Our scooter assembly line moves vehicles from station to station with a chain that runs in a floor slot. We need a low guided cart that this chain tows, and whose deck lifts the scooter to working height at each station.

1. Twenty carts a year, for indoor use on dry, level concrete. Each makes about 4,000 lifts a year.
2. Payload 450 kg, centred on a deck of at least 2,000 x 700 mm.
3. Deck at most 350 mm above the floor when down and at least 800 mm when up, with the rise done within 20 s.
4. At most 3,100 mm long, 1,000 mm wide and 550 kg empty.
5. The chain runs at up to 10 m/min. Its slot takes a 22 mm round pin and is 40 mm deep; the pushers' tops lie 16 mm below the floor. The cart must bear a pull of 3 kN.
6. If its front meets an obstacle or the cart ahead, the cart must let go of the chain before it is pushed in by 30 mm, and still follow the slot. It must also let go, and still follow the slot, at a station's stop, a blade 40 mm high and 268 mm to the right of the slot, seen in the direction of travel.
7. At a station, the worker fixes the cart to the floor against 3 kN along the track. The floor socket takes a 22 mm pin, is 25 mm deep and lies 228 mm to the right of the slot.
8. Station pedestals hold the controls and supply 230 V, for a motor of up to 750 W, and 24 V, 2 A, through a ten-pole plug of size 10B. The cart must lift only while fixed to the floor, and not leave while raised.
9. EN 1570-1 applies. The deck must also come down without power.
10. The worker secures the scooter without tools: one wheel upright, with tyres 100 to 140 mm wide, and the frame held down at two points 600 mm apart with 2 kN each. Hand-worked parts must bear 300 N.

# The design

**What the floor and the load ask**

At the brief's limits the cart and payload weigh 1,000 kg: 250 kg a wheel. If one wheel loses the floor, a diagonal pair carries up to 500 kg each. Casters of 400 kg would be overloaded, so I take them rated for 550 kg, as front and rear never share the load quite evenly. The chain and the floor lock each load the nose with 3 kN. For the lift I take 450 kg plus 230 kg for the deck, its fixtures and half the arms, or 6.7 kN. Power exists only at stations, so everything that happens between them must work mechanically.

**The main choices**

| Question | Taken | Also weighed | Why it loses |
|---|---|---|---|
| Lift | single scissor, 1,500 mm arms | upright single-stage screws or cylinders under the deck | a 450 mm stroke does not fit under a 350 mm deck |
| Arm length | 1,500 mm | 1,000 mm | 674 mm between pins leaves only 739 mm of support under a 2,000 mm deck |
| Lift drive | two cylinders on one pump | two electric spindles | they must be synchronised, or they twist the frames |
| Chain release | linkage from the bumper | sensor and solenoid | needs a battery between stations |
| Wheels | two swivel, two rigid | four swivel | the tail could swing about the tow pin |

**Lifting from almost flat arms**

The arms rise from 6.7° to 31°, which lifts the deck 600 mm, from 300 to 900 mm. Lift-off is the hard moment. The rod's eye therefore sits 68 mm above the inner arms' axis. There the deck moves 5.3 times as fast as the rods, so the cylinders need 5.3 x 6.67 = 35 kN. With the eye on the axis the ratio would be 13:1, or 87 kN.

Two 50 mm bores give 2 x 23.6 = 47 kN at the 120 bar relief setting; lift-off takes 90 bar. The 0.85 cm³ pump at 2,800 rpm delivers 2.4 L/min and fills 0.59 L in 15 s. At 120 bar that is 480 W of oil power from a 750 W motor.

Each outer arm is 76 x 19 mm. At its 42 mm centre bore, 1.24 kN·m gives 81 MPa of bending. A spherical bearing in the arm's own plane takes about 18 kN against a rating of 51 kN. The lift's other pivots run in PTFE-lined bushes.

**Letting go of the chain**

The tow pin reaches 32 mm below the floor and overlaps a pusher by 16 mm. The bumper bar pushes a bent rocker, whose forked top leg lifts a hinged strap, and the strap lifts the pin. After 22 mm of bar travel the pin clears the pusher. At the rocker's stop it has risen 24 mm and is still 8 mm deep in the slot, so it steers. A finger on the bar ends 21 mm above the floor and meets the station's blade. Gravity and a sprung bolt return the linkage. For parking, the strap is lifted by hand and the bumper thrown over onto the nose.

A sleeve guides the pin down to the rails' undersides. That leaves a 75 mm lever: 3,000 x 75 / 1,017 mm³ = 221 MPa, against a yield of 750 MPa.

**Fixing the cart at the station**

The stop pin travels 15 mm above the floor with its handle in a notch. Lifted 10 mm, turned a quarter and dropped, it stands 20 mm deep in the socket. With a 48 mm lever it sees 142 MPa. A screw head on the pin keeps it captive and is the flag for two sensors, lock clear and lock set. Both pins twist the nose tube, so it has 4.76 mm walls.

**Gripping the scooter**

Two bought toggle clamps of 2.2 kN stand about 600 mm apart. The wheel stands between two hinged jaws, each pushed by a hand lever through a 60 mm crank and links. The jaws swing from 26° out to 7° in. Two pawls, half a tooth apart, hold each crank at every 1.5°. The lever is then free to stand upright again, inside the deck's outline. 300 N at the knob bends the lever's 15.9 mm rod, of C45, with 300 x 287 / 393 mm³ = 219 MPa where it leaves the lever plate, against a yield of about 340 MPa.

**Twenty a year: saw, laser and weld**

This volume pays for no tooling. Most pieces are sawn tube or flat plate, and holes that must line up are finished after welding.

| Pieces | Material | Process |
|---|---|---|
| Rails, end members, cross beams, nose | S235 tube | sawn, drilled, welded |
| Arms, lift lugs, cheeks, caster mounts | S355 plate | laser-cut, reamed or tapped |
| Tracks, tray, rocker | S235 plate and sheet | laser-cut, folded |
| Deck plates, 7.94 mm | S235 | laser-cut, countersunk |
| Tow, stop, pivot and roller pins | 42CrMo4 | sawn or turned, hardened, ground |
| Cranks, pawls | wear steel 450 HB | laser-cut |
| Small hinge pins | C45 bright bar | sawn, grooved |
| Jaw pads, clamp buffers | natural rubber | cut from sheet |

The side rails are 152 x 51 x 3.2 mm tube. With half of 1,000 kg at mid-span, each sees 66 MPa. Casters, cylinders, power unit, clamps, hinges, bearings and electrics are bought.

**Power, oil and signals**

A covered ten-pole socket on the right rail feeds a terminal box. The lock-set signal enables the pump; lock clear and deck down together allow the cart to leave. A check valve holds the deck, and each cylinder has a hose-burst valve. The two hoses run through clips turned 20° outboard, so their loops swing apart as the deck rises. A pull knob on the rail opens the lowering valve by cable.

**Building and mending it**

The forks are reamed in line on their cross tubes before these enter the frames, except the rods' forks, which are reamed in the welded frame. Then come the base with casters and props, the scissor, the power unit, the deck frame, the tow head, the deck plates and the fixtures. For repairs, two props swing over behind the low axle at full height. At other heights, blocks go onto four side brackets. The rear pair ends 51 mm ahead of the high tracks; 40 mm further back, the lowered tracks would come within about 32 mm of it, too little for a toe.

**Check against the brief**

| Need | Verdict |
|---|---|
| 1. Duty | lift life to be tested; the socket's 10,000 matings last 2.5 years, so it is a wearing part |
| 2. Payload and deck | met: 35 of 47 kN at lift-off, 250 of 550 kg a caster, or 500 kg with a wheel off the floor; 2,240 x 812 mm |
| 3. Heights and time | met: 300 and 900 mm, about 15 s |
| 4. Size and mass | met: 2,803 x 903 mm; 475 kg is an estimate without the bumper plate, brake and trip frame, to be weighed with them |
| 5. Tow pull | pin met; nose tube to be tested |
| 6. Release | met for the cart ahead and obstacles that reach the bar, at 22 to 24 mm of push for a cart or wall; open for the blade, which frees the pin, but if the cart then coasts more than about 33 mm plus the blade's thickness, the finger slips over and the pin drops back to the chain; missed for obstacles wholly below 139 mm, wholly above 161 mm or outside the bar's 800 mm, so a guided plate over the cart's whole front, down to just above the floor, must replace the bar, with its linkage and parking worked out anew; push force to be tested |
| 7. Floor lock | pin met; nose tube estimated at 195 of 235 MPa, to be tested |
| 8. Supply and interlocks | 230 V and 750 W met; 24 V met, as the lowering valve draws 0.8 of 2 A; interlocks to be tested with the pedestal |
| 9. EN 1570-1 | missed for want of a trip frame; 50 mm toe gap round the deck's edge met; full conformity to be assessed; lowering without power provided |
| 10. Securing | met: 2.2 kN clamps, jaw range covers the tyres; the vise levers' rods bear 300 N at 219 of 340 MPa; their welds to the lever plates to be worked out and tested; smaller hand parts to be tested |

I accept these weak spots, save where a change is named:

- The cart has no brake and coasts after release. Once the tow pin has cleared the pusher, the rocker must also work a rear-wheel brake, which the worker can free by hand at a station to line the stop pin up with its socket; what this adds to the bumper's push has to be worked out. The brake must also stop the cart before the finger slips over the blade: 1,000 kg at 10 m/min hold 14 J, which takes about 420 N over 33 mm.
- Friction may raise the bumper's push to about 140 N with a loaded cart in tow.
- There is no trip frame round the deck. Safety rests on the toe gap and hold-to-run lowering. A trip frame that cuts the lowering valve's current must be added, for which the deck has 50 mm of height to spare; its travel, its switches and their cable down to the base have to be worked out.
- The nose tube, not the pin, limits the floor lock.

The bumper plate, the brake and the trip frame are not in the model that follows yet; I release it for building only once it has them all.

design.py (build123d, millimetres) builds the pieces and their assembly, and ends with product, the parts list, where each made piece names the folder of its shop programs. Its other words: bodies: what moves as one, the first standing still; joins: how the copies of a body hold; joints: a tree, each at 0 in the pose drawn; stops: copies that meet at the end of a range; loops: pins that close a linkage; followers: pushed along until they touch; rolls: how it runs on the floor; springs: their two ends; cables: drawn only; order: each copy with the way it comes from, and how far; show: about six seconds of the product at work; along: threaded on before the wire is fixed; digs: goes into the ground; carries: the load of its use; yearly: how many are made in a year; spec: the ratings, loads, sizes and flows of such a product; drives: what moves each axis; tools: tool points with their payload. Part 1 of 4:

FILE: design.py
"""Tow-line assembly cart: a scissor lift table on casters, with a tow head, two toggle clamps and a wheel vise."""
from math import acos, asin, atan2, cos, degrees, hypot, radians, sin, tan

from build123d import *


# ---------------------------------------------------------------- stock
INCH = 25.4
T3, T5, T6, T8, T10, T13, T19 = 3.42, 4.76, 6.35, 7.94, 9.53, 12.7, 19.05  # sheet and plate
TUBE_W = 2 * INCH  # the narrow side of every frame tube
RAIL_H, NOSE_H, BEAM_H = 6 * INCH, 4 * INCH, 3 * INCH
THIN_WALL = INCH / 8
SIDES = (-1, 1)  # near, far
UPWARD, DOWNWARD = (Align.CENTER, Align.CENTER, Align.MIN), (Align.CENTER, Align.CENTER, Align.MAX)
LEAD_IN = 0.5
PLAY, WELD_PLAY = 0.5, 0.75  # side play between loose pieces, and beside each welded lug
CLEARANCE_HOLE = {3: 3.4, 4: 4.5, 5: 5.5, 6: 6.6, 8: 9, 10: 11}
VENT_D = 6

# ---------------------------------------------------------------- base
HALF_W = 406
FLOOR_GAP = 1.5 * INCH
RAIL_TOP = FLOOR_GAP + RAIL_H
RAIL_Z = FLOOR_GAP + RAIL_H / 2
RAIL_IN = HALF_W - TUBE_W
RAIL_FRONT, RAIL_REAR = 20, 2350
RAIL_L, RAIL_X = RAIL_REAR - RAIL_FRONT, (RAIL_FRONT + RAIL_REAR) / 2
CAP_INSET = 1.5
END_HOLE_D, END_HOLE_Y, END_HOLE_UP = 32, (18, 320), 36
LOOM_WAY_D, LOOM_WAY_Y = 21.5, 180  # grips the grommet of the floor lock's cables, clear of the caster's sweep
STRIKER_L, STRIKER_W, STRIKER_Z = 500, 1.5 * INCH, 148
CHEEK_Y = RAIL_IN - T6 / 2
CHEEK_BOTTOM = 130
FRONT_CHEEK_END, FRONT_CHEEK_RAMP, REAR_CHEEK_X = 285, (5, 110), (1990, 2310)
REST_X, REST_L = (750, 1458), 107  # brackets under the deck beams, for blocks pushed in from the side when the lift is mended; the rear ones end a toe's gap ahead of the high tracks
TOE_GAP = 2 * INCH  # from the lowered deck to the base, all round its edge: EN 1570-1 asks 50
PAD_Y, PAD_W = 50, 38  # the lowered deck rests on four posts near the centreline, out of a foot's reach
GUARD_H, GUARD_FRONT, GUARD_OUT, GUARD_START, GUARD_R = 5 * INCH, -256, 450, 290, 60
GUARD_SLANT, GUARD_KINK_R = 24, 40

# casters: plate 102 x 114 with holes at 67 x 92, the usual 4 x 4.5 inch pattern
WHEEL_D, WHEEL_W, AXLE_D, TRAIL = 6 * INCH, 2 * INCH, 12.7, 40
CASTER_PLATE, CASTER_HOLES, CASTER_BOLT_L = (102, 114), (67, 92), 20
SWIVEL_X, SWIVEL_Y = -120, 322
RIGID_X, RIGID_Y = 2212, 280
SWIVEL_MOUNT_END, SWIVEL_MOUNT_Y = 45, (255, 400)
RIGID_MOUNT_X, RIGID_MOUNT_IN = (2161, 2340), 215
MOUNT_TOP = RAIL_TOP + T13

# ---------------------------------------------------------------- nose and tow head
NOSE_FRONT, NOSE_HALF = -308, 400
NOSE_WALL, NOSE_CORNER_R = T5, INCH / 4  # hot-finished tube, whose walls carry both pins' loads with its ends left open
NOSE_TOP = RAIL_TOP + BEAM_H
NOSE_Z, NOSE_BOTTOM = NOSE_TOP - NOSE_H / 2, NOSE_TOP - NOSE_H
ANGLE_FRONT = -194
SPACER_L = ANGLE_FRONT - NOSE_FRONT - TUBE_W
SPACER_X = ANGLE_FRONT - SPACER_L / 2
NOSE_X, TOW_X = NOSE_FRONT + TUBE_W / 2, SPACER_X
TOW_TIP = 2
TOW_DROP = 32
TOW_PLAY = 0.2
SLEEVE_D, SLEEVE_L, SLEEVE_FLANGE_D = 38, 226, 43  # guides the tow pin down to the rails' undersides
SPRING_BARREL_D, SPRING_BARREL_L, SPRING_FLANGE_D = 32, 147, 38
SLEEVE_PLAY, SLEEVE_FLANGE_T = 0.1, 3
COLLAR_D, TOW_COLLAR_D, COLLAR_H, SET_SCREW_L = 45, 51, 14, 6
WASHER_D, WASHER_T, WASHER_PLAY = 50, T3, 1.2  # loose enough to tilt with the strap
SPRING_PIN_D, SPRING_PIN_L, HANDLE_DOWN = 6, 50, 8  # spring pins are 6.4 across when free, and are drawn as fitted
STOP_Y, STOP_BLOCK_H, STOP_BORE = 228, 70, 22.5
STOP_BLOCK_Z = NOSE_BOTTOM - (STOP_BLOCK_H - T6) / 2
STOP_SLEEVE_L = NOSE_BOTTOM - STOP_BLOCK_H - FLOOR_GAP  # guides the stop pin down to the rails' undersides
STOP_PIN_BOTTOM, STOP_HEAD_D, STOP_HEAD_H = 15, 32, 48
STOP_HEAD_TOP = NOSE_TOP + WASHER_T + STOP_HEAD_H
STOP_SLOT_W, STOP_NOTCH, STOP_LIFT, STOP_DROP = 10.6, 8, 10, 35  # dropped, the stop pin stands 20 deep in the station's floor socket
LOCK_HANDLE_D, LOCK_HANDLE_L, LOCK_HANDLE_IN, LOCK_HANDLE_SEAT = 10, 90, 9.5, 9.97  # on one side only, away from the parked bumper
FLAG_D, FLAG_H, FLAG_SEAT, FLAG_SPOT_D = 10, 6, 9.6, 7 / 16 * INCH  # an M6 screw's head in the stop block, which the lock's two switches sense
FLAG_Z = NOSE_BOTTOM - STOP_LIFT - FLAG_D / 2
POINTER_D, POINTER_L, POINTER_Y, POINTER_TOP = INCH / 4, 140, 335, 257
SMALL_PIN_D, SMALL_HOLE_D = 10, 10.2  # hinge pins and their holes
CLIP_GROOVE_D, CLIP_T, CLIP_GROOVE_W, CLIP_END = 8, 1, 1.1, 2.5  # DIN 6799 size 8
ROCKER_X, ROCKER_Z = -336, 246
ROCKER_W, ROCKER_END, ROCKER_BEND_R = 130, -196, 8
ROCKER_LEAN, ROCKER_REACH = 11, 114  # its push plate leans forward, and ends so far below the pivot
ROCKER_SWING = 20  # until the ears' heels meet the backing plate
BACKING_SIZE, BACKING_Z = (260, 74), 227
ROCKER_UNDER = NOSE_TOP + SLEEVE_FLANGE_T
ROCKER_SLOT_W, ROCKER_SLOT_FRONT = 26, -300
ROCKER_NOTCH_W, ROCKER_PUSH_X = 84, -245  # where it lifts the strap: 22 of bumper travel free the tow pin, 35 raise it by 24
EAR_Y, EAR_R = 42, 14
EAR_DROP, EAR_HEEL = 70, (52, 40)  # below the pivot
ROCKER_LUG_Y = EAR_Y + T6 + WELD_PLAY
STRAP_W, STRAP_FRONT, STRAP_X = 80, -325, -62
STRAP_UNDER, STRAP_TOP = ROCKER_UNDER + T6, ROCKER_UNDER + T6 + T10
STRAP_SLOTS = [(NOSE_X, 14, 19), (TOW_X, 24, 14)]  # place, width, run
BOLT_D, BOLT_L, BOLT_THREAD, BOLT_TOP, BOLT_HOLE = 12, 200, 36, 324, 12.3  # the sprung bolt that holds the strap down
SPRING_ROOF, SPRING_BORE = 10, 23 / 32 * INCH  # the bolt's round head runs in the bore
SPRING_D, SPRING_WIRE, SPRING_COILS, SPRING_FREE = 16.5, 1.3, 26, 152  # 5 N at rest, 14 N tripped
SPRING_Z = BOLT_TOP - BOLT_L
SPRING_L = ROCKER_UNDER - SPRING_ROOF - SPRING_Z
TOW_CROSS_PIN = STRAP_TOP + WASHER_T + TOW_DROP + SPRING_PIN_D / 2
LOCK_HANDLE_Z = STOP_HEAD_TOP - STOP_NOTCH + LOCK_HANDLE_D / 2
TOW_TOP, STOP_PIN_TOP = TOW_CROSS_PIN + HANDLE_DOWN, LOCK_HANDLE_Z + LOCK_HANDLE_D
KNUCKLE_D, KNUCKLE_L = 0.75 * INCH, 20
STRAP_Z = NOSE_TOP + T6 + KNUCKLE_D / 2
HINGE_PLATE_W, HINGE_PLATE_END = STRAP_W + 2 * (WELD_PLAY + KNUCKLE_L), -48
# The hangers lean forward and the bar lies on the rocker, 30 ahead of the brackets, the foremost fixed pieces.
BUMPER_X, BUMPER_Z, HANGER_L, BUMPER_LEAN = -365, 244, 99, 18
BAR_D, BAR_WALL = 7 / 8 * INCH, INCH / 8
BRACKET_Y, BRACKET_H = 368, 32
HANGER_Y, HANGER_W = BRACKET_Y + T6 + WELD_PLAY, 22
FINGER_Y, FINGER_W = 268, 22
FINGER_KNEE, FINGER_TIP = (-8, -36), (56, -120)  # from the bar's centre

# ---------------------------------------------------------------- deck
DECK_UNDER = RAIL_TOP + TOE_GAP + TUBE_W
DECK_TOP = DECK_UNDER + T8
FRONT_PLATE, MIDDLE_PLATE, REAR_PLATE = (0, 726), (762, 1494), (1502, 2240)
FRONT_PLATE_R, PLATE_R = 25, 10
EDGE_SCREW_Y, END_SCREW_Y = 360, 138
EDGE_SCREW_X = ((138, 592), (980, 1310), (1665, 2097))  # front, middle, rear plate
END_SCREW_X = ((47, 682), (1410,), (1562,))
SLOT_Y, SLOT_X, SLOT_BAR, SLOT_W = 152, (777, 851), 58, 8
REAR_SLOT_X = (1314, 1362)
SUNK_D = 17.9  # head of ISO 10642 M8
BEAM_IN, BEAM_ENDS, BEAM_CUTS = 247, (28, 2214), (45, 60)  # a toe's gap from the cheeks and the caster mounts
BEAM_OUT = BEAM_IN + TUBE_W
BEAM_Z = DECK_UNDER - TUBE_W / 2
BAR_W, TAB_W, TAB_OUT = 1.5 * INCH, 36, 378
VISE_BAR_W, VISE_BAR_H, VISE_BAR_DRILL, VISE_BAR_TAP = INCH, 1.25 * INCH, 6.8, 16
CHEEK_TOP = DECK_UNDER - T10 - TOE_GAP  # under the deck's tabs

# ---------------------------------------------------------------- scissor
ARM_L, ARM_H, ARM_END_R, ARM_TAPER = 1500, 3 * INCH, 34, 130
LIFT = 600
PIVOT_X, LOW_Z, HIGH_Z = 340, 80, DECK_UNDER - BEAM_H / 2
FOLDED = degrees(asin((HIGH_Z - LOW_Z) / ARM_L))
RAISED = degrees(asin((HIGH_Z - LOW_Z + LIFT) / ARM_L))
ROLLER_X = PIVOT_X + ARM_L * cos(radians(FOLDED))
ROLLER_X_RAISED = PIVOT_X + ARM_L * cos(radians(RAISED))
CENTRE_X, CENTRE_Z = (PIVOT_X + ROLLER_X) / 2, (LOW_Z + HIGH_Z) / 2
FINGER_GAP = 30  # between the arms, and between arm and deck beam
OUTER_Y = BEAM_IN - FINGER_GAP - T19 / 2
INNER_Y = OUTER_Y - FINGER_GAP - T19
PIN_D, BUSH_D = 22, 25  # 25 H7 is the largest seat that is reamed in line
PIN_PLAY, PIN_CHAMFER = 0.04, 1
FLANGE_D, FLANGE_T, SHORT_BUSH, LONG_BUSH = 32, 1.5, 9, 20
BUSH_PRESS = 0.05  # over a seat whose tolerance is 0.021
EYE_W = T19 + 2 * FLANGE_T
FORK_GAP = EYE_W + 2 * WELD_PLAY
LUG_REACH, LUG_R = 50, TUBE_W / 2
KEEPER_SLOT_W, KEEPER_SLOT_R, KEEPER_DEPTH, KEEPER_W, KEEPER_L = 5, 0.03 * INCH, 4.5, 20, 48
KEEPER_HOLES = [(17, -15), (17, 15)]
PIN_OUT = 10  # beyond the keeper's seat
PIVOT_PIN_IN = FORK_GAP + 2 * T13 + 1
# The centre pins are fast in the centre tube, and each outer arm turns on a spherical plain bearing in its own plane: ISO 12240-1 GE 25.
BALL_BORE, BALL_D, BALL_W, BALL_PLAY = 25, 35.5, 20, 0.06
BEARING_D, BEARING_W, BEARING_SEAT, BEARING_SHOULDER, BEARING_DEPTH = 42, 16, 53 / 32 * INCH, 39.5, 17.2
CENTRE_TUBE_HALF, CENTRE_STACK = OUTER_Y - BALL_W / 2 - WELD_PLAY, BALL_W + 2 * WELD_PLAY
CENTRE_PIN_D, CENTRE_PIN_IN, CENTRE_SEAT, CENTRE_BOLT_IN = BALL_BORE - 0.02, 80, 86, 67
AXLE_TUBE_D, AXLE_TUBE_WALL, AXLE_TUBE_HOLE = 1.5 * INCH, 5 / 16 * INCH, 38.5
ROLLER_D, ROLLER_W = 62, 22  # 1.5 less than the room between the track's flanges
ROLLER_STACK = ROLLER_W + 2 * FLANGE_T + PLAY
ROLLER_HEAD_D, ROLLER_HEAD_T, ROLLER_PIN_IN, CROSS_BOLT_IN = 32, 3, 50, 25
RELIEF_R, RELIEF_DEPTH = 1, 0.6  # run-out for the grinding wheel
TRACK_W, TRACK_X, TRACK_BEND_R = 41, (1585, 1845), 8  # folded from plate, so that its flanges are parallel
CROSS_HOLE_D = 8.2
AXLE_SHORT = 39  # from the frame's inner face to the end of an axle tube
LOW_AXLE_HALF, HIGH_AXLE_HALF = RAIL_IN - AXLE_SHORT, BEAM_IN - AXLE_SHORT
BRACE_AT, TORQUE_TUBE_AT, THRUST_TUBE_AT = -600, 95, 665  # along the arms, from the centre pin
CYLINDER_Y, BORE, STROKE = 88, 50, 150
BARREL_EYE = THRUST_TUBE_AT - BEAM_H / 2 - LUG_REACH  # on the outer arms' axis
ROD_EYE = (175, 68)  # along and above the inner arms' axis
ROD_KEEPER_TURN = 225
PORT_AT, PORT_OUT, PORT_D = 52, 42, 9 / 16 * INCH  # SAE 6 port, 9/16-18
PIVOT_BEAM_X = PIVOT_X - LUG_REACH - BEAM_H / 2
CENTRE_BEAM_X, PROP_X = 1120, 1953
FLOOR_BEAM_Z = FLOOR_GAP + TUBE_W / 2
CROSS_BEAM_X, CROSS_BEAM_TOP = (PIVOT_BEAM_X, PROP_X), LOW_Z + TUBE_W / 2
PAD_L = RAIL_TOP + TOE_GAP - CROSS_BEAM_TOP
PROP_Y, PROP_Z, PROP_W, PROP_L, PROP_LIP, PROP_HEEL = 170, CROSS_BEAM_TOP + LUG_REACH, 40, 306, 34, (8, 32)

# ---------------------------------------------------------------- hydraulics and electrics
TRAY_X, TRAY_L, TRAY_LIPS, TRAY_BEND_R = 898, 260, (16, 25), 4  # the low front lip stays a finger's gap under the inner arms
TRAY_UNDER = FLOOR_GAP + 7  # its weld nuts stay above the rails' undersides
TRAY_TOP = TRAY_UNDER + T3
PUMP_X, PUMP_AXIS, PUMP_BLOCK, PUMP_HOLES = 825, 102, (60, 120), (76, 190)
PUMP_FOOT_T, OUTLET_Y, OUTLET_UP = 6, 76, 54
MOTOR_D, MOTOR_L, TANK_D, TANK_L = 140, 220, 130, 170
TANK_MOUTH, TANK_SPIGOT_L = 98, 4
TANK_SEAL_D, TANK_SEAL_CORD, TANK_GROOVE_W, TANK_GROOVE_DEPTH = 104, 3, 4, 2.3  # O-ring 104 x 3, squeezed by 23 %
PUMP_FLANGE_T, PUMP_FLANGE_HOLES, PUMP_TAP_DEPTH = 6, (106, 106), 14
CARTRIDGE_D, CARTRIDGE_L, CARTRIDGE_Y = 0.75 * INCH, 20, 22  # size 08 cavity, 3/4-16
BOX_X, BOX_Y, BOX_SIZE, BOX_WALL, BOX_FEET = 915, 312, (140, 80, 76), 3, (160, 56)
CABLE_UP = 38  # glands and socket above the tray
POWER_GLANDS, SWITCH_GLAND_L = (-45, -10, 25), 16  # motor, valve, earth
SWITCH_GLANDS = {"raised": (1, 10, CABLE_UP), "lowered": (-1, 0, 20), "lock clear": (-1, -10, CABLE_UP), "lock set": (-1, 10, CABLE_UP)}  # end, across, up
EARTH, EARTH_LUG_T, EARTH_LUG_L = (BOX_X + POWER_GLANDS[2], 200), 1, 18
SOCKET_HOLES, SOCKET_WINDOW = (83, 32), (65, 35)  # size 10B bulkhead housing
SOCKET_PLATE, SOCKET_FLANGE_T, SOCKET_WAY_D = (103, 53), 4, 22
SOCKET_Y, SOCKET_Z = HALF_W + T13, TRAY_TOP + CABLE_UP
GROMMET_BORE, GROMMET_FLANGE_T = 13, 4  # the box squeezes the flange by a fifth
RELEASE_X, RELEASE_Z, RELEASE_D, RELEASE_STROKE = 790, 72, 10, 10  # the knob that lowers the deck without power
SWITCH_GAP, SWITCH_L = 2, 45  # half its range, set by its two nuts
SWITCH_PLATE_W, SWITCH_PLATE_ENDS, SWITCH_SLOT = 32, (-12, 62), (20.5, 12.5)
SWITCH_BEYOND = 7  # the raised switch senses the low axle about 10 mm before its own axis, so 3 mm before the end of travel
TRACK_TOP = LOW_Z + BEAM_H / 2
RAISED_SWITCH = (ROLLER_X_RAISED - SWITCH_BEYOND, 276, LOW_Z + AXLE_TUBE_D / 2 + SWITCH_GAP)
# the lowered switch looks up at the deck's front cross tube, and closes within 2 mm of the rests
LOWERED_SWITCH = (PIVOT_BEAM_X - (T10 + SWITCH_PLATE_W) / 2, PAD_Y + PAD_W / 2 + 28, RAIL_TOP + TOE_GAP - SWITCH_GAP)
SWITCH_SEAT = TRACK_TOP - RAISED_SWITCH[2]  # from a switch's face to its plate
LOCK_SWITCH_OUT = FLAG_SEAT + FLAG_H + SWITCH_GAP  # from the stop pin's axis
CABLE_CLIP_X, CABLE_CLIP_Z, CABLE_CLIP_D, LOOM_CLIP_D = (330, 620, 1120, 1360), 112, 5, 9  # the front two clips hold three cables
HOSE_D, HOSE_Y, CLIP_REACH = 12, OUTLET_Y, 14
HOSE_SPLAY = 20  # the hose clips look outboard, so that the two loops swing apart as the deck rises
HOSE_BOW = (1300, 120, 65)  # the crown of each loop with the deck down: slack for a hose that shortens under pressure

# ---------------------------------------------------------------- toggle clamps
CLAMP_X, CLAMP_Y = 1085, 292
FOOT_SIZE, FOOT_HOLES = (72, 56), (52, 38)
RISER_W, RISER_TOP = 56, 52
RISER_HOLES = [(s * 1.25 * INCH / 2, 38) for s in SIDES]
CLAMP_BASE_T = 8
CLAMP_PLANE = CLAMP_Y + (T10 + CLAMP_BASE_T) / 2
HANDLE_PIVOT, ARM_PIVOT = (-10, 75), (20, 100)
HANDLE_CRANK, CLAMP_LINK, ARM_CRANK = 70, 45, 30
HANDLE_SHUT, HANDLE_POSE, HANDLE_OPEN = -3, 49, 67  # from upright
GRIP_AT, HANDLE_L, SPINDLE_AT, CLAMP_ARM_L = 125, 220, 75, 112
STEM_D, BUFFER_AT, BUFFER_SIZE, BUFFER_T, BUFFER_OFFSET = 12, 164, (64, 42), 16, 9

# ---------------------------------------------------------------- wheel vise
JAW_Y, JAW_X, JAW_H, JAW_TOE_H, JAW_HORN_X, JAW_THROAT_R = 85, (1808, 2240), 310, 100, 2120, 140
JAW_PAD_CENTRE, JAW_PAD_R, JAW_PAD_T = (1958, 245), 225, 8
HINGE_L, HINGE_R, HINGE_PIN_D, LEAF_T, LEAF_W, LEAF_HOLE_OUT = JAW_X[1] - JAW_X[0], 9.5, 9.5, T5, 38, 26
HINGE_KNUCKLES = 9  # the jaw's last knuckle lies in line with the links
HINGE_PITCH = HINGE_L / HINGE_KNUCKLES
LEAF_HOLES = [(k + 0.5) * HINGE_PITCH for k in range(0, HINGE_KNUCKLES, 2)]
JAW_Z, JAW_GAP = DECK_TOP + HINGE_R, 12
JAW_T = T8  # bears 300 N on the knob
JAW_MID = HINGE_R - LEAF_T - JAW_T / 2  # the jaw's middle plane, outboard of the hinge pin
JAW_EYE, JAW_LUG_L = (25, 192), 56  # outboard of and above the hinge pin
LEVER_X, LEVER_Y, LEVER_Z = 2170, 254, 381
STAND_GAP = 36
STAND_OUTLINE = [(222, DECK_TOP), (354, DECK_TOP), (318, 428), (272, 460), (216, 460)]
STAND_R, ACCESS_D, SIGHT_HOLE, SIGHT_D = 14, 12, (306, 391), 10
LEVER_W, LEVER_PLATE_L, ROD_START, KNOB_AT = 25, 125, 90, 412
CRANK, CRANK_TURN, VISE_LINK, LINK_W = 60, 256, 158, 22
LEVER_OPEN, LEVER_SHUT, LEVER_POSE = -3, 83, {-1: -3, 1: 12}  # outward from upright
LEVER_STOP_D, LEVER_STOP_AT, LEVER_STOP_HOLE = INCH / 2, 56, 13
ROD_D, KNOB_D, KNOB_STUD = 5 / 8 * INCH, 45, 15
KNOB_SEAT = 21  # from the ball's centre to its flat
ROD_L, ROD_TAP_DEPTH, ROD_DRILL_DEPTH = KNOB_AT - KNOB_SEAT - ROD_START, 18, 24
CRANK_T = T10
LINK_OUT = CRANK_T / 2 + PLAY + T5 / 2
# The lever pushes the crank round by a dog. Two pawls, half a tooth apart, hold it at every 1.5 degrees: about 3.5 at the top of the pad,
# which the pad and the tyre's wall take up, on tyres from 90 to 160 wide.
# The lever is then free, and is stood upright again, inside the deck's outline.
RATCHET_R, TOOTH_H, TOOTH_PITCH, TOOTH_SLACK = 50, 1.7, 3, 0.3  # pitch, and the pawl's room to lift out, in degrees
DOG_W, DOG_ENDS = 14, (18, 36)
PAWL_UP, PAWL_TIP_AT, PAWL_R, PAWL_SWING = 64, 74, 15, (-1.5, 8)
PAWL_UNDER, PAWL_OVER, PAWL_PLAY = RATCHET_R + 5, RATCHET_R + 21, 0.3
PAWL_STUD, PAWL_LAG = 9, 3  # the knob's stud picks the second pawl up after so many degrees
PAWL_KNOB, PAWL_KNOB_D, PAWL_STEM_D, PAWL_STEM_L = (58, 21), 25, 8, 34  # from the lever's pivot
HUB_D, HUB_SEAT_D, HUB_L = 19, 16, STAND_GAP - WELD_PLAY  # the pawls' hub is also the open lever's stop
HUB_SHOULDER = T13 + PAWL_PLAY - HUB_L / 2  # keeps the second pawl behind the lever
SECOND_PAWL_X, PAWL_X = LEVER_X + HUB_SHOULDER + (PAWL_PLAY + T5) / 2, LEVER_X + HUB_SHOULDER + PAWL_PLAY + 1.5 * T5
PIVOT_BOLT_D, PIVOT_BOLT_L, PIVOT_HOLE = 12, 70, 12.2
CRANK_BORE, REAR_STAND_BORE, PIVOT_PLAY = 18, 24, 0.15
LEVER_REAR = T13 - STAND_GAP / 2  # the lever lies on the front stand; its rear face, from the crank's middle plane
PIVOT_STEP, PIVOT_SLEEVE_L = CRANK_T / 2 + PLAY - LEVER_REAR, STAND_GAP / 2 + T6 + 1 - LEVER_REAR
WAVE_T, WAVE_ROOM = 0.5, 0.7  # the lock nut, outside the stands, sets the wave washer's room; it is drawn flat

# ---------------------------------------------------------------- bought units
RACE_D, RACE_H, CROWN_UNDER, FORK_T, HUB_W = 72, 9, 160, 5, 56
ROD_SIZE, BARREL_D, BARREL_ENDS, PISTON_AT, PISTON_L, EYE_R = 28, 60, (32, 340), 64, 38, 22
WELD_NUT = {5: (10, 4, 0.7), 8: (14, 6.5, 0.9)}  # across flats, height, height of the centring collar
WELD_NUT_HOLE = {5: 7, 8: 10.5}  # DIN 929
VALVE_UP, VALVE_OUT = 24, 28
BLOCK_TOP, COIL_H, OUTLET_X, MOTOR_BOX = PUMP_AXIS + 65, 52, 30, (-110, 112, 80)
GLAND_L, MOTOR_GLAND = 20, (MOTOR_BOX[0] + MOTOR_BOX[2] / 2, 92, PUMP_AXIS)
TERMINALS, TERMINAL_COUNT = (100, 30, 44), 12
RIVET_D, HANDLE_W, HANDLE_TAIL, CLAMP_STOP_D = 6, 16, 12, 5
ARM_BARS, HANDLE_BARS = (4.2, 7.2), (7.4, 10.4)
SOCKET_HOUSING, SOCKET_H, COVER_T, COVER_HINGE, COVER_HINGE_R, COVER_OPEN = (73, 43), 29, 3, (-25.5, 30.5), 3.5, 100
OVERRIDE_H, OVERRIDE_OUT = 16, 18
RELEASE_L, RELEASE_HEAD, RELEASE_ROD_D = 62, 6, 4

# length between the clips of each small pin
GRIP = {"Bumper pin": 2 * T6 + 2 * WELD_PLAY, "Rocker pin": 2 * ROCKER_LUG_Y + T6 + WELD_PLAY, "Strap pin": HINGE_PLATE_W + WELD_PLAY,
        "Link pin": 2 * LINK_OUT + T5 + PLAY, "Pawl pin": STAND_GAP + 2 * T6 + WELD_PLAY}


# ================================================================ geometry of the linkages
def polar(length, angle, start=(0, 0)):
    return start[0] + length * cos(radians(angle)), start[1] + length * sin(radians(angle))


def turned(point, angle, start=(0, 0)):
    return polar(point[1], angle + 90, polar(point[0], angle, start))


def heading(a, b):
    return degrees(atan2(b[1] - a[1], b[0] - a[0]))


def apart(a, b):
    return hypot(b[0] - a[0], b[1] - a[1])


def elbow(pivot, crank, end, link):
    """The angle of a crank about pivot whose link reaches end."""
    span = apart(pivot, end)
    return heading(pivot, end) + degrees(acos((crank**2 + span**2 - link**2) / (2 * crank * span)))


def grid(size):
    return [(i * size[0] / 2, j * size[1] / 2) for i in SIDES for j in SIDES]


def crank_pin(lever):
    return polar(CRANK, CRANK_TURN - lever, (LEVER_Y, LEVER_Z))


def jaw_turn(lever):
    """Negative where the jaw leans outward."""
    return elbow((JAW_Y, JAW_Z), hypot(*JAW_EYE), crank_pin(lever), VISE_LINK) - heading((0, 0), JAW_EYE)


def jaw_pin(lever):
    return turned(JAW_EYE, jaw_turn(lever), (JAW_Y, JAW_Z))


def from_rocker(point, swing):
    """A point as seen from the rocker's pivot, with its push plate upright."""
    return turned((point[0] - ROCKER_X, point[1] - ROCKER_Z), ROCKER_LEAN - swing)


def rocker_corner(ahead, up):
    """Where a face of the push plate, so far ahead of the rocker's pivot, is so high above it."""
    return up * tan(radians(ROCKER_LEAN)) - ahead / cos(radians(ROCKER_LEAN)), up


BUMPER_BAR = polar(HANGER_L, 270 - BUMPER_LEAN, (BUMPER_X, BUMPER_Z))
ROCKER_FACE = -from_rocker(BUMPER_BAR, 0)[0] - BAR_D / 2
BARREL_PIN = polar(BARREL_EYE, -FOLDED, (CENTRE_X, CENTRE_Z))
ROD_PIN = turned(ROD_EYE, FOLDED, (CENTRE_X, CENTRE_Z))
CYLINDER_L = apart(BARREL_PIN, ROD_PIN)
CYLINDER_TURN = heading(BARREL_PIN, ROD_PIN)
HANDLE_PIN = polar(HANDLE_CRANK, 90 - HANDLE_POSE, HANDLE_PIVOT)
CLAMP_ARM_TURN = elbow(ARM_PIVOT, ARM_CRANK, HANDLE_PIN, CLAMP_LINK)
ARM_PIN = polar(ARM_CRANK, CLAMP_ARM_TURN, ARM_PIVOT)
LEVER_STOP = turned(((LEVER_W + LEVER_STOP_D) / 2, LEVER_STOP_AT), -LEVER_SHUT, (LEVER_Y, LEVER_Z))
PAWL_PIVOT = turned((-(LEVER_W + HUB_D) / 2, PAWL_UP), -LEVER_OPEN)  # from the lever's pivot
PAWL_PIN = (LEVER_Y + PAWL_PIVOT[0], LEVER_Z + PAWL_PIVOT[1])
GUARD_END = (RAIL_FRONT - T3, HALF_W - CAP_INSET)  # outer face, where it meets the rail's cap
GUARD_KINK = (GUARD_END[0] - (GUARD_OUT - GUARD_END[1]) / tan(radians(GUARD_SLANT)), GUARD_OUT)
CASTER_BOLTS = grid(CASTER_HOLES)
FOOT_SCREWS = [(CLAMP_X + x, s * CLAMP_Y + y) for s in SIDES for x, y in grid(FOOT_HOLES)]
LEAF_SCREWS = [(JAW_X[0] + x, s * (JAW_Y - LEAF_HOLE_OUT)) for s in SIDES for x in LEAF_HOLES]
DECK_SCREWS = [[(x, s * y) for xs, y in ((edge, EDGE_SCREW_Y), (end, END_SCREW_Y)) for x in xs for s in SIDES]
               for edge, end in zip(EDGE_SCREW_X, END_SCREW_X)]
DECK_SCREWS[2] += [(LEVER_X, s * END_SCREW_Y) for s in SIDES]  # hold the plate down on the vise bar, against the jaws' pull
BAR_X = [x for xs in END_SCREW_X for x in xs]
TAB_X = [x for xs in EDGE_SCREW_X for x in xs]
PUMP_SCREWS = [(PUMP_X + x, y) for x, y in grid(PUMP_HOLES)]
BOX_SCREWS = [(BOX_X + x, BOX_Y + y) for x, y in grid(BOX_FEET)]
TRAY_NUTS = {8: PUMP_SCREWS, 5: BOX_SCREWS + [EARTH]}
ROD_KEEPER_HOLES = [turned(p, ROD_KEEPER_TURN, ROD_EYE) for p in KEEPER_HOLES]


# ================================================================ sketches and features that several pieces share
def box_section(w, h, wall, corner_r=None):
    corner_r = corner_r or 2 * wall
    with BuildSketch() as section:
        RectangleRounded(w, h, corner_r)
        RectangleRounded(w - 2 * wall, h - 2 * wall, corner_r - wall, mode=Mode.SUBTRACT)
    return section.sketch


def disc(d):
    with BuildSketch() as shape:
        Circle(d / 2)
    return shape.sketch


def ring(outside, bore):
    with BuildSketch() as section:
        Circle(outside / 2)
        Circle(bore / 2, mode=Mode.SUBTRACT)
    return section.sketch


def hexagon(across_flats):
    with BuildSketch() as section:
        RegularPolygon(across_flats / 2, 6, major_radius=False)
    return section.sketch


def outline(points, radii=None):
    """A polygon; radii gives the corners that are rounded, by their place in the list."""
    with BuildSketch() as shape:
        with BuildLine():
            Polyline(*points, close=True)
        make_face()
        for k, radius in (radii or {}).items():
            fillet(shape.vertices().sort_by_distance((*points[k], 0))[0], radius)
    return shape.sketch


def tangent(point, centre, radius, way):
    """Where a line from point touches the circle."""
    return polar(radius, heading(centre, point) + way * degrees(acos(radius / apart(centre, point))), centre)


def eye_outline(points, centre, radius):
    """Straight edges through points (anticlockwise), closed by a round end about centre."""
    start, end = tangent(points[-1], centre, radius, 1), tangent(points[0], centre, radius, -1)
    first = heading(centre, start)
    with BuildSketch() as shape:
        with BuildLine():
            Polyline(end, *points, start)
            ThreePointArc(start, polar(radius, first + (heading(centre, end) - first) % 360 / 2, centre), end)
        make_face()
    return shape.sketch


def half_section(points):
    """(radius, z) points, to be revolved about Z."""
    return Plane.XZ * outline(points)


def seat(d, length):
    """The room of a reamed hole with a lead-in at each mouth, about Z."""
    r, z = d / 2, length / 2
    return half_section([(0, -z), (r + LEAD_IN, -z), (r, LEAD_IN - z), (r, z - LEAD_IN), (r + LEAD_IN, z), (0, z)])


def cutter(profile):
    with BuildPart(mode=Mode.PRIVATE) as room:
        revolve(profile, Axis.Z)
    return room.part


def make_tube(w, h, wall, length, corner_r=None):
    """Rectangular tube along Z, w along X."""
    with BuildPart() as tube:
        extrude(box_section(w, h, wall, corner_r), length / 2, both=True)
    return tube.part


def make_vented_tube(wall, length):
    """A 3 x 2 inch tube that is welded shut at both ends, with a vent in its underside."""
    with BuildPart() as tube:
        add(make_tube(BEAM_H, TUBE_W, wall, length))
        with Locations(Plane.XZ.offset(TUBE_W / 2)):
            Hole(VENT_D / 2, 2 * wall)
    return tube.part


# ================================================================ base
def make_side_rail():
    return make_tube(TUBE_W, RAIL_H, THIN_WALL, RAIL_L)


def make_socket_rail():
    # the far rail, with the holes for the socket's lead, the lowering knob and the cable clips
    with BuildPart() as rail:
        add(make_side_rail())
        outer = Plane((TUBE_W / 2, -RAIL_Z, -RAIL_X), x_dir=(0, 0, 1), z_dir=(1, 0, 0))
        inner = Plane((-TUBE_W / 2, -RAIL_Z, -RAIL_X), x_dir=(0, 0, 1), z_dir=(-1, 0, 0))
        with Locations(outer):
            with Locations((BOX_X, -SOCKET_Z)):
                Hole(SOCKET_WAY_D / 2)
            with Locations((RELEASE_X, -RELEASE_Z)):
                Hole((RELEASE_D + PLAY) / 2)
        with Locations(inner):
            with Locations(*[(x, CABLE_CLIP_Z) for x in CABLE_CLIP_X]):
                Hole(3 / 2, 2 * THIN_WALL)
    return rail.part


def make_socket_plate():
    # gives the socket's screws their thread and its wires their room
    with BuildPart() as plate:
        with BuildSketch():
            RectangleRounded(*SOCKET_PLATE, 6)
            RectangleRounded(*SOCKET_WINDOW, 4, mode=Mode.SUBTRACT)
        extrude(amount=T13 / 2, both=True)
        with Locations(*grid(SOCKET_HOLES)):
            Hole(4 / 2)
    return plate.part


def make_rail_cap():
    with BuildPart() as cap:
        with BuildSketch():
            RectangleRounded(TUBE_W - 2 * CAP_INSET, RAIL_H - 2 * CAP_INSET, 2 * THIN_WALL - CAP_INSET)
            with Locations((0, 2 * VENT_D - RAIL_H / 2)):
                Circle(VENT_D / 2, mode=Mode.SUBTRACT)
        extrude(amount=T3 / 2, both=True)
    return cap.part


def make_end_member():
    with BuildPart() as member:
        add(make_tube(TUBE_W, RAIL_H, THIN_WALL, 2 * RAIL_IN))
        with Locations(*[Plane((-TUBE_W / 2, END_HOLE_UP, -y), z_dir=(-1, 0, 0)) for y in END_HOLE_Y]):
            Hole(END_HOLE_D / 2, 2 * THIN_WALL)
        with Locations(Plane((0, END_HOLE_UP, -LOOM_WAY_Y), z_dir=(-1, 0, 0))):
            Hole(LOOM_WAY_D / 2)
    return member.part


def make_cross_beam():
    return make_vented_tube(T5, 2 * RAIL_IN)


def make_centre_beam():
    with BuildPart() as beam:
        add(make_cross_beam())
        with Locations(*[Plane((0, TUBE_W / 2, s * (HOSE_Y + CLIP_REACH)), z_dir=(0, 1, 0)) for s in SIDES]):
            Hole(4 / 2, 2 * T5)
    return beam.part


def make_rest_bracket():
    return make_tube(RAIL_H, TUBE_W, THIN_WALL, REST_L)


def make_rest_pad():
    """Stands on a cross beam, under one of the deck's cross tubes."""
    w = PAD_W / 2
    with BuildPart() as pad:
        extrude(outline([(-w, 0), (w, 0), (w, PAD_L), (-w, PAD_L)], {2: 3, 3: 3}), T10 / 2, both=True)
    return pad.part


def make_track():
    """Folded channel along Z, its back on Y = 0."""
    h, r = BEAM_H / 2, TRACK_BEND_R
    with BuildPart() as track:
        extrude(outline([(-h, 0), (h, 0), (h, TRACK_W), (h - T6, TRACK_W), (h - T6, T6), (T6 - h, T6), (T6 - h, TRACK_W), (-h, TRACK_W)],
                        {0: r + T6, 1: r + T6, 4: r, 5: r}), (TRACK_X[1] - TRACK_X[0]) / 2, both=True)
    return track.part


def make_striker():
    # 3 x 1.5 inch channel along Z, its back on Y = 0, without its flanges' taper
    with BuildPart() as channel:
        with BuildSketch():
            Rectangle(BEAM_H, STRIKER_W, align=(Align.CENTER, Align.MIN))
            with Locations((0, T6)):
                Rectangle(BEAM_H - 2 * T6, STRIKER_W, align=(Align.CENTER, Align.MIN), mode=Mode.SUBTRACT)
        extrude(amount=STRIKER_L / 2, both=True)
    return channel.part


def make_front_cheek():
    """Carries the nose angle, and steps down to leave a toe's gap under the deck's plate and its first tab."""
    front, foot, step, top = ANGLE_FRONT + T6, SWIVEL_MOUNT_END + 1, RAIL_FRONT + TUBE_W + 1, NOSE_TOP - T6
    knee, shelf = ANGLE_FRONT + BEAM_H, DECK_UNDER - TOE_GAP
    with BuildPart() as cheek:
        extrude(outline([(front, MOUNT_TOP), (foot, MOUNT_TOP), (foot, RAIL_TOP), (step, RAIL_TOP), (step, CHEEK_BOTTOM), (FRONT_CHEEK_END, CHEEK_BOTTOM),
                         (FRONT_CHEEK_END, CHEEK_TOP), (FRONT_CHEEK_RAMP[1], CHEEK_TOP), (FRONT_CHEEK_RAMP[0], shelf), (knee + BEAM_H, shelf),
                         (knee, top), (front, top)], {6: 3}), T6 / 2, both=True)
    return cheek.part


def make_rear_cheek():
    front, rear = REAR_CHEEK_X
    step = RAIL_REAR - TUBE_W - 1
    with BuildPart() as cheek:
        extrude(outline([(front, CHEEK_BOTTOM), (step, CHEEK_BOTTOM), (step, RAIL_TOP), (rear + 12, RAIL_TOP),
                         (rear, CHEEK_TOP), (front, CHEEK_TOP)], {4: 3, 5: 3}), T6 / 2, both=True)
    return cheek.part


def make_caster_mount(x0, x1, y0, y1):
    """Tapped plate, about the caster's axis."""
    with BuildPart() as mount:
        extrude(outline([(x0, y0), (x1, y0), (x1, y1), (x0, y1)]), T13 / 2, both=True)
        with Locations(*CASTER_BOLTS):
            Hole(10 / 2)
    return mount.part


def make_swivel_mount():
    return make_caster_mount(ANGLE_FRONT + T6 - SWIVEL_X, SWIVEL_MOUNT_END - SWIVEL_X, *(y - SWIVEL_Y for y in SWIVEL_MOUNT_Y))


def make_wheel_mount():
    return make_caster_mount(*(x - RIGID_X for x in RIGID_MOUNT_X), RIGID_MOUNT_IN - RIGID_Y, RAIL_IN - T6 - RIGID_Y)


def make_guard():
    """Strip bent round the caster; the far one as it stands, the near one turned over."""
    inner_kink = (GUARD_KINK[0] - T5 * tan(radians(GUARD_SLANT / 2)), GUARD_OUT - T5)
    with BuildPart() as guard:
        extrude(outline([(GUARD_FRONT, GUARD_START), (GUARD_FRONT + T5, GUARD_START), (GUARD_FRONT + T5, GUARD_OUT - T5), inner_kink,
                         polar(T5, -90 - GUARD_SLANT, GUARD_END), GUARD_END, GUARD_KINK, (GUARD_FRONT, GUARD_OUT)],
                        {2: GUARD_R, 3: GUARD_KINK_R, 6: GUARD_KINK_R + T5, 7: GUARD_R + T5}), GUARD_H / 2, both=True)
    return guard.part


def make_tray():
    """Shallow channel from rail to rail that carries the power unit and the terminal box."""
    x, r, (front, rear) = TRAY_L / 2, TRAY_BEND_R, TRAY_LIPS
    with BuildPart() as tray:
        extrude(Plane.XZ * outline([(-x, 0), (x, 0), (x, rear), (x - T3, rear), (x - T3, T3), (T3 - x, T3), (T3 - x, front), (-x, front)],
                                   {0: r + T3, 1: r + T3, 4: r, 5: r}), RAIL_IN, both=True)
        for d, places in TRAY_NUTS.items():
            with Locations(*[(x - TRAY_X, y, T3) for x, y in places]):
                Hole(WELD_NUT_HOLE[d] / 2)
    return tray.part


def make_switch_plate():
    """About its switch, which is set in a slot."""
    with BuildPart() as plate:
        with BuildSketch():
            with Locations((0, sum(SWITCH_PLATE_ENDS) / 2)):
                RectangleRounded(SWITCH_PLATE_W, SWITCH_PLATE_ENDS[1] - SWITCH_PLATE_ENDS[0], 3)
            SlotOverall(*SWITCH_SLOT, mode=Mode.SUBTRACT)
        extrude(amount=T5 / 2, both=True)
    return plate.part


# ================================================================ nose and tow head
def make_nose_tube():
    with BuildPart() as tube:
        add(make_tube(TUBE_W, NOSE_H, NOSE_WALL, 2 * NOSE_HALF, NOSE_CORNER_R))
        for z, d in ((0, SPRING_BARREL_D), (-STOP_Y, STOP_BORE)):
            with Locations(Plane((0, NOSE_H / 2, z), z_dir=(0, 1, 0))):
                CounterSinkHole(d / 2, d / 2 + LEAD_IN, counter_sink_angle=90)
    return tube.part


def make_nose_angle():
    with BuildPart() as angle:
        extrude(outline([(0, 0), (BEAM_H, 0), (BEAM_H, T6), (T6, T6), (T6, BEAM_H), (0, BEAM_H)]), NOSE_HALF, both=True)
    return angle.part


def make_nose_spacer():
    return make_tube(TUBE_W, NOSE_H, NOSE_WALL, SPACER_L, NOSE_CORNER_R)


def make_tow_bridge():
    with BuildPart() as bridge:
        add(make_nose_spacer())
        with Locations(Plane((0, NOSE_H / 2, 0), z_dir=(0, 1, 0))):
            CounterSinkHole(SLEEVE_D / 2, SLEEVE_D / 2 + LEAD_IN, counter_sink_angle=90)
    return bridge.part


def make_stop_block():
    # tapped M12 x 1 for the lock's switches: inboard for the lock clear, at the rear for the lock set
    with BuildPart() as block:
        add(make_tube(TUBE_W, TUBE_W, THIN_WALL, STOP_BLOCK_H - T6))
        with Locations(Plane((0, -TUBE_W / 2, FLAG_Z - STOP_BLOCK_Z), z_dir=(0, -1, 0)), Plane((TUBE_W / 2, 0, FLAG_Z - STOP_DROP - STOP_BLOCK_Z), z_dir=(1, 0, 0))):
            Hole(12 / 2, 2 * THIN_WALL)
    return block.part


def make_stop_guide():
    """Closes the stop block underneath, and steadies the stop pin."""
    with BuildPart() as guide:
        with BuildSketch():
            RectangleRounded(TUBE_W - 2 * CAP_INSET, TUBE_W - 2 * CAP_INSET, 2 * THIN_WALL - CAP_INSET)
        extrude(amount=T6 / 2, both=True)
        Hole(STOP_BORE / 2)
    return guide.part


def make_stop_sleeve():
    with BuildPart() as sleeve:
        extrude(ring(AXLE_TUBE_D, STOP_BORE), STOP_SLEEVE_L)
    return sleeve.part


def make_stop_washer():
    return make_washer(STOP_BORE + 1, WASHER_D, WASHER_T)


def make_pointer_rod():
    with BuildPart() as rod:
        Cylinder(POINTER_D / 2, POINTER_L, align=DOWNWARD)
    return rod.part


def make_backing_plate():
    """Spreads the rocker's push over the nose tube's wall."""
    with BuildPart() as plate:
        with BuildSketch():
            RectangleRounded(*BACKING_SIZE, 3)
        extrude(amount=T5 / 2, both=True)
    return plate.part


def make_bumper_bracket():
    root, h = NOSE_FRONT - BUMPER_X, BRACKET_H / 2
    with BuildPart() as bracket:
        extrude(eye_outline([(root, -h), (root, h)], (0, 0), HANGER_W / 2), T6 / 2, both=True)
        Hole(SMALL_HOLE_D / 2)
    return bracket.part


def make_bumper_bar():
    with BuildPart() as bar:
        extrude(ring(BAR_D, BAR_D - 2 * BAR_WALL), NOSE_HALF, both=True)
    return bar.part


def make_hanger():
    with BuildPart() as hanger:
        with BuildSketch():
            add(eye_outline([(-HANGER_W / 2, 7 - HANGER_L), (HANGER_W / 2, 7 - HANGER_L)], (0, 0), HANGER_W / 2))
            with Locations((0, -HANGER_L)):
                Circle(BAR_D / 2, mode=Mode.SUBTRACT)
        extrude(amount=T6 / 2, both=True)
        Hole(SMALL_HOLE_D / 2)
    return hanger.part


def make_trip_finger():
    """Hangs from the bumper bar, and rides up on the station's stop, a blade 40 high that sinks into the floor to let the cart go."""
    w, (knee_x, knee_z) = FINGER_W / 2, FINGER_KNEE
    with BuildPart() as finger:
        with BuildSketch():
            add(eye_outline([(knee_x + w + 2, knee_z), (w + 1, -7), (knee_x - w, -7), (knee_x - w, knee_z - 6)], FINGER_TIP, w - 2))
            Circle(BAR_D / 2, mode=Mode.SUBTRACT)
        extrude(amount=T10 / 2, both=True)
    return finger.part


def rocker_fork():
    """What is cut out of the rocker's top leg: a slot for the tow pin and the bolt, and a notch that the strap sinks into."""
    with BuildSketch() as fork:
        with Locations((ROCKER_END - ROCKER_X, 0)):
            SlotOverall(2 * (ROCKER_END - ROCKER_SLOT_FRONT), ROCKER_SLOT_W)
            RectangleRounded(2 * (ROCKER_END - ROCKER_PUSH_X), ROCKER_NOTCH_W, 3)
    return fork.sketch


def make_rocker():
    """Bent push plate, about its pivot; the forked top leg lies under the strap."""
    face, back, rear, under = ROCKER_FACE, ROCKER_FACE - T6, ROCKER_END - ROCKER_X, ROCKER_UNDER - ROCKER_Z
    toe = [turned((-ahead, -ROCKER_REACH), -ROCKER_LEAN) for ahead in (face, back)]
    with BuildPart() as rocker:
        extrude(Plane.XZ * outline([*toe, rocker_corner(back, under), (rear, under), (rear, under + T6), rocker_corner(face, under + T6)],
                                   {2: ROCKER_BEND_R, 5: ROCKER_BEND_R + T6}), ROCKER_W / 2, both=True)
        extrude(Plane.XY.offset(under) * rocker_fork(), T6, mode=Mode.SUBTRACT)
    return rocker.part


def make_rocker_ear():
    """Braces the push plate; its heel is the rocker's stop."""
    back, under, relief = ROCKER_FACE - T6, ROCKER_UNDER - ROCKER_Z, ROCKER_BEND_R
    corner = rocker_corner(back, under)
    toe = [turned((out - back, -EAR_DROP), -ROCKER_LEAN) for out in (0, T6)]
    heel = [turned((NOSE_FRONT - T5 - ROCKER_X, -down), -ROCKER_SWING) for down in EAR_HEEL]
    with BuildPart() as ear:
        extrude(eye_outline([(EAR_R - 4, under), polar(relief, 0, corner), polar(relief, 270 - ROCKER_LEAN, corner), *toe, *heel], (0, 0), EAR_R), T6 / 2, both=True)
        Hole(SMALL_HOLE_D / 2)
    return ear.part

def make_rocker_lug():
    root = NOSE_FRONT - T5 - ROCKER_X
    with BuildPart() as lug:
        extrude(eye_outline([(root, -3 * EAR_R), (root, EAR_R)], (0, 0), EAR_R), T6 / 2, both=True)
        Hole(SMALL_HOLE_D / 2)
    return lug.part


def make_strap():
    rear, w = STRAP_X - KNUCKLE_D / 2, STRAP_W / 2
    with BuildPart() as strap:
        with BuildSketch():
            add(outline([(STRAP_FRONT, -w), (rear, -w), (rear, w), (STRAP_FRONT, w)], {0: 8, 3: 8}))
            for x, width, run in STRAP_SLOTS:
                with Locations((x - run / 2, 0)):
                    SlotCenterToCenter(run, width, mode=Mode.SUBTRACT)
        extrude(amount=T10 / 2, both=True)
    return strap.part


def make_hinge_plate():
    w, notch_w, notch = HINGE_PLATE_W / 2, STRAP_W / 2 + 2, STRAP_X - KNUCKLE_D
    with BuildPart() as plate:
        extrude(outline([(ANGLE_FRONT, -w), (HINGE_PLATE_END, -w), (HINGE_PLATE_END, -notch_w), (notch, -notch_w), (notch, notch_w),
                         (HINGE_PLATE_END, notch_w), (HINGE_PLATE_END, w), (ANGLE_FRONT, w)], {1: 3, 3: 4, 4: 4, 6: 3}), T6 / 2, both=True)
    return plate.part


def make_bush_blank(outside, bore, length):
    """A turned ring about Z, with its edges broken."""
    with BuildPart() as piece:
        extrude(ring(outside, bore), length / 2, both=True)
        chamfer(piece.edges().filter_by(GeomType.CIRCLE), LEAD_IN)
    return piece.part


def make_strap_knuckle():
    return make_bush_blank(KNUCKLE_D, SMALL_HOLE_D, STRAP_W)


def make_fixed_knuckle():
    return make_bush_blank(KNUCKLE_D, SMALL_HOLE_D, KNUCKLE_L)


def make_small_pin(name):
    """Bright bar with a clip groove at each end."""
    half = GRIP[name] / 2
    with BuildPart() as pin:
        Cylinder(SMALL_PIN_D / 2, 2 * (half + CLIP_GROOVE_W + CLIP_END))
        chamfer(pin.edges().filter_by(GeomType.CIRCLE), LEAD_IN)
        with BuildSketch(Plane.XY.offset(half), Plane.XY.offset(-half - CLIP_GROOVE_W)):
            add(ring(2 * SMALL_PIN_D, CLIP_GROOVE_D))
        extrude(amount=CLIP_GROOVE_W, mode=Mode.SUBTRACT)
    return pin.part


def make_guide_sleeve():
    """Hangs by its flange in the nose; Z = 0 under the flange."""
    r, bore, flange, c = (SLEEVE_D - SLEEVE_PLAY) / 2, BUSH_D / 2, SLEEVE_FLANGE_D / 2, LEAD_IN
    with BuildPart() as sleeve:
        revolve(half_section([(bore + c, -SLEEVE_L), (r - c, -SLEEVE_L), (r, c - SLEEVE_L), (r, 0), (flange, 0), (flange, SLEEVE_FLANGE_T - FLANGE_T),
                              (bore + c, SLEEVE_FLANGE_T - FLANGE_T), (bore, SLEEVE_FLANGE_T - FLANGE_T - c), (bore, c - SLEEVE_L)]), Axis.Z)
    return sleeve.part


def make_spring_barrel():
    # hangs like the sleeve; the spring presses up against its roof
    r, bore, flange, c = (SPRING_BARREL_D - SLEEVE_PLAY) / 2, SPRING_BORE / 2, SPRING_FLANGE_D / 2, LEAD_IN
    top, roof, hole, end = SLEEVE_FLANGE_T, SLEEVE_FLANGE_T - SPRING_ROOF, BOLT_HOLE / 2, -SPRING_BARREL_L
    with BuildPart() as barrel:
        revolve(half_section([(bore + c, end), (r - c, end), (r, end + c), (r, 0), (flange, 0), (flange, top), (hole, top),
                              (hole, roof), (bore, roof), (bore, end + c)]), Axis.Z)
    return barrel.part


def make_strap_washer():
    return make_washer(BOLT_D + WASHER_PLAY, WASHER_D, WASHER_T)


def make_lifting_washer():
    return make_washer(PIN_D - TOW_PLAY + WASHER_PLAY, WASHER_D, WASHER_T)


def make_strap_spring():
    with BuildPart() as spring:
        extrude(ring(SPRING_D, SPRING_D - 2 * SPRING_WIRE), SPRING_L)
    return spring.part


def make_collar(outside, bore):
    with BuildPart() as collar:
        add(make_bush_blank(outside, bore, COLLAR_H))
        with Locations(Plane.YZ.offset(outside / 2)):
            Hole(6 / 2, outside / 2)
    return collar.part


def make_sleeve_collar():
    return make_collar(COLLAR_D, SPRING_BARREL_D)


def make_tow_collar():
    return make_collar(TOW_COLLAR_D, SLEEVE_D)


def make_drop_pin(bottom, top, cross_pin, cross_hole):
    """A pin with a tapered tip, at its own height above the floor."""
    r = (PIN_D - TOW_PLAY) / 2
    with BuildPart() as pin:
        revolve(half_section([(0, bottom), (r - TOW_TIP, bottom), (r, bottom + TOW_TIP), (r, top - PIN_CHAMFER), (r - PIN_CHAMFER, top), (0, top)]), Axis.Z)
        with Locations(Plane((0, 0, cross_pin), z_dir=(0, 1, 0))):
            Hole(cross_hole / 2)
    return pin.part


def make_tow_pin():
    return make_drop_pin(0, TOW_TOP, TOW_CROSS_PIN, SPRING_PIN_D)


def make_stop_pin():
    with BuildPart() as pin:
        add(make_drop_pin(STOP_PIN_BOTTOM, STOP_PIN_TOP, LOCK_HANDLE_Z, LOCK_HANDLE_SEAT))
        with Locations(Plane((0, -FLAG_SEAT, FLAG_Z), z_dir=(0, -1, 0))):
            Cylinder(FLAG_SPOT_D / 2, FLAG_H, align=UPWARD, mode=Mode.SUBTRACT)
            Hole(6 / 2)
    return pin.part


def make_stop_head():
    """Bayonet of the floor lock: the handle lies inboard in the notch to travel, and is lifted and turned aft into the deep slot to lock."""
    top = STOP_HEAD_H / 2
    with BuildPart() as head:
        add(make_bush_blank(STOP_HEAD_D, STOP_BORE, STOP_HEAD_H))
        with Locations((0, -STOP_HEAD_D / 2, top)):
            Box(STOP_SLOT_W, STOP_HEAD_D, STOP_NOTCH, align=DOWNWARD, mode=Mode.SUBTRACT)
        with BuildSketch(Plane.YZ):
            with Locations((0, top)):
                SlotOverall(2 * (STOP_NOTCH + STOP_DROP), STOP_SLOT_W, rotation=90)
        extrude(amount=STOP_HEAD_D, mode=Mode.SUBTRACT)
    return head.part


# ================================================================ scissor
def make_arm():
    """Flat arm about its centre pin: a bush seat at -X, the axle tube's hole at +X."""
    end = ARM_L / 2
    with BuildPart() as arm:
        with BuildSketch():
            add(arm_outline())
            with Locations((end, 0)):
                Circle(AXLE_TUBE_HOLE / 2, mode=Mode.SUBTRACT)
        extrude(amount=T19 / 2, both=True)
        with Locations((-end, 0)):
            add(cutter(seat(BUSH_D, T19)), mode=Mode.SUBTRACT)
    return arm.part


def arm_outline():
    end, h = ARM_L / 2, ARM_H / 2
    knee = end - ARM_TAPER
    with BuildSketch() as shape:
        add(eye_outline([(knee, h), (0, h), (0, -h), (knee, -h)], (end, 0), ARM_END_R))
        mirror(about=Plane.YZ)
    return shape.sketch


def make_inner_arm():
    with BuildPart() as arm:
        add(make_arm())
        Hole(AXLE_TUBE_HOLE / 2)
    return arm.part


def make_outer_arm():
    """The centre bearing goes in from +Z, the outboard face, until its chamfer sits on the cone that the drill leaves."""
    r, top = BEARING_SEAT / 2, T19 / 2
    floor = top - BEARING_DEPTH
    with BuildPart() as arm:
        add(make_arm())
        Hole(BEARING_SHOULDER / 2)
        revolve(half_section([(0, floor - r / tan(radians(59))), (r, floor), (r, top - LEAD_IN), (r + LEAD_IN, top), (0, top)]), Axis.Z, mode=Mode.SUBTRACT)
    return arm.part


def make_inner_tube():
    return make_vented_tube(T6, 2 * INNER_Y - T19)


def make_outer_tube():
    return make_vented_tube(T6, 2 * OUTER_Y - T19)


def make_axle_tube(half):
    with BuildPart() as tube:
        extrude(ring(AXLE_TUBE_D, AXLE_TUBE_D - 2 * AXLE_TUBE_WALL), half, both=True)
        with Locations(*[Plane((0, 0, s * (half - CROSS_BOLT_IN)), z_dir=(1, 0, 0)) for s in SIDES]):
            Hole(CROSS_HOLE_D / 2)
    return tube.part


def make_low_axle():
    return make_axle_tube(LOW_AXLE_HALF)


def make_high_axle():
    return make_axle_tube(HIGH_AXLE_HALF)


def make_centre_tube():
    """Runs through both inner arms, so that the centre pins do not bend them sideways; a pin's seat in each end."""
    r, drill, floor = BALL_BORE / 2, BALL_BORE / 2 - 0.25, CENTRE_TUBE_HALF - CENTRE_SEAT
    with BuildPart() as tube:
        extrude(ring(AXLE_TUBE_D, AXLE_TUBE_D - 2 * AXLE_TUBE_WALL), CENTRE_TUBE_HALF)
        revolve(half_section([(0, floor - drill / tan(radians(59))), (drill, floor), (r, floor),
                              (r, CENTRE_TUBE_HALF - LEAD_IN), (r + LEAD_IN, CENTRE_TUBE_HALF), (0, CENTRE_TUBE_HALF)]), Axis.Z, mode=Mode.SUBTRACT)
        with Locations(Plane((0, 0, CENTRE_TUBE_HALF - CENTRE_BOLT_IN), z_dir=(1, 0, 0))):
            Hole(CROSS_HOLE_D / 2)
        mirror(about=Plane.XY)
    return tube.part


def make_lug():
    """Half of a fork, about its pin; the root lies toward +X."""
    with BuildPart() as lug:
        extrude(eye_outline([(LUG_REACH, -LUG_R), (LUG_REACH, LUG_R)], (0, 0), LUG_R), T13 / 2, both=True)
        add(cutter(seat(PIN_D, T13)), mode=Mode.SUBTRACT)
        with Locations(*KEEPER_HOLES):
            Hole(6 / 2)
    return lug.part
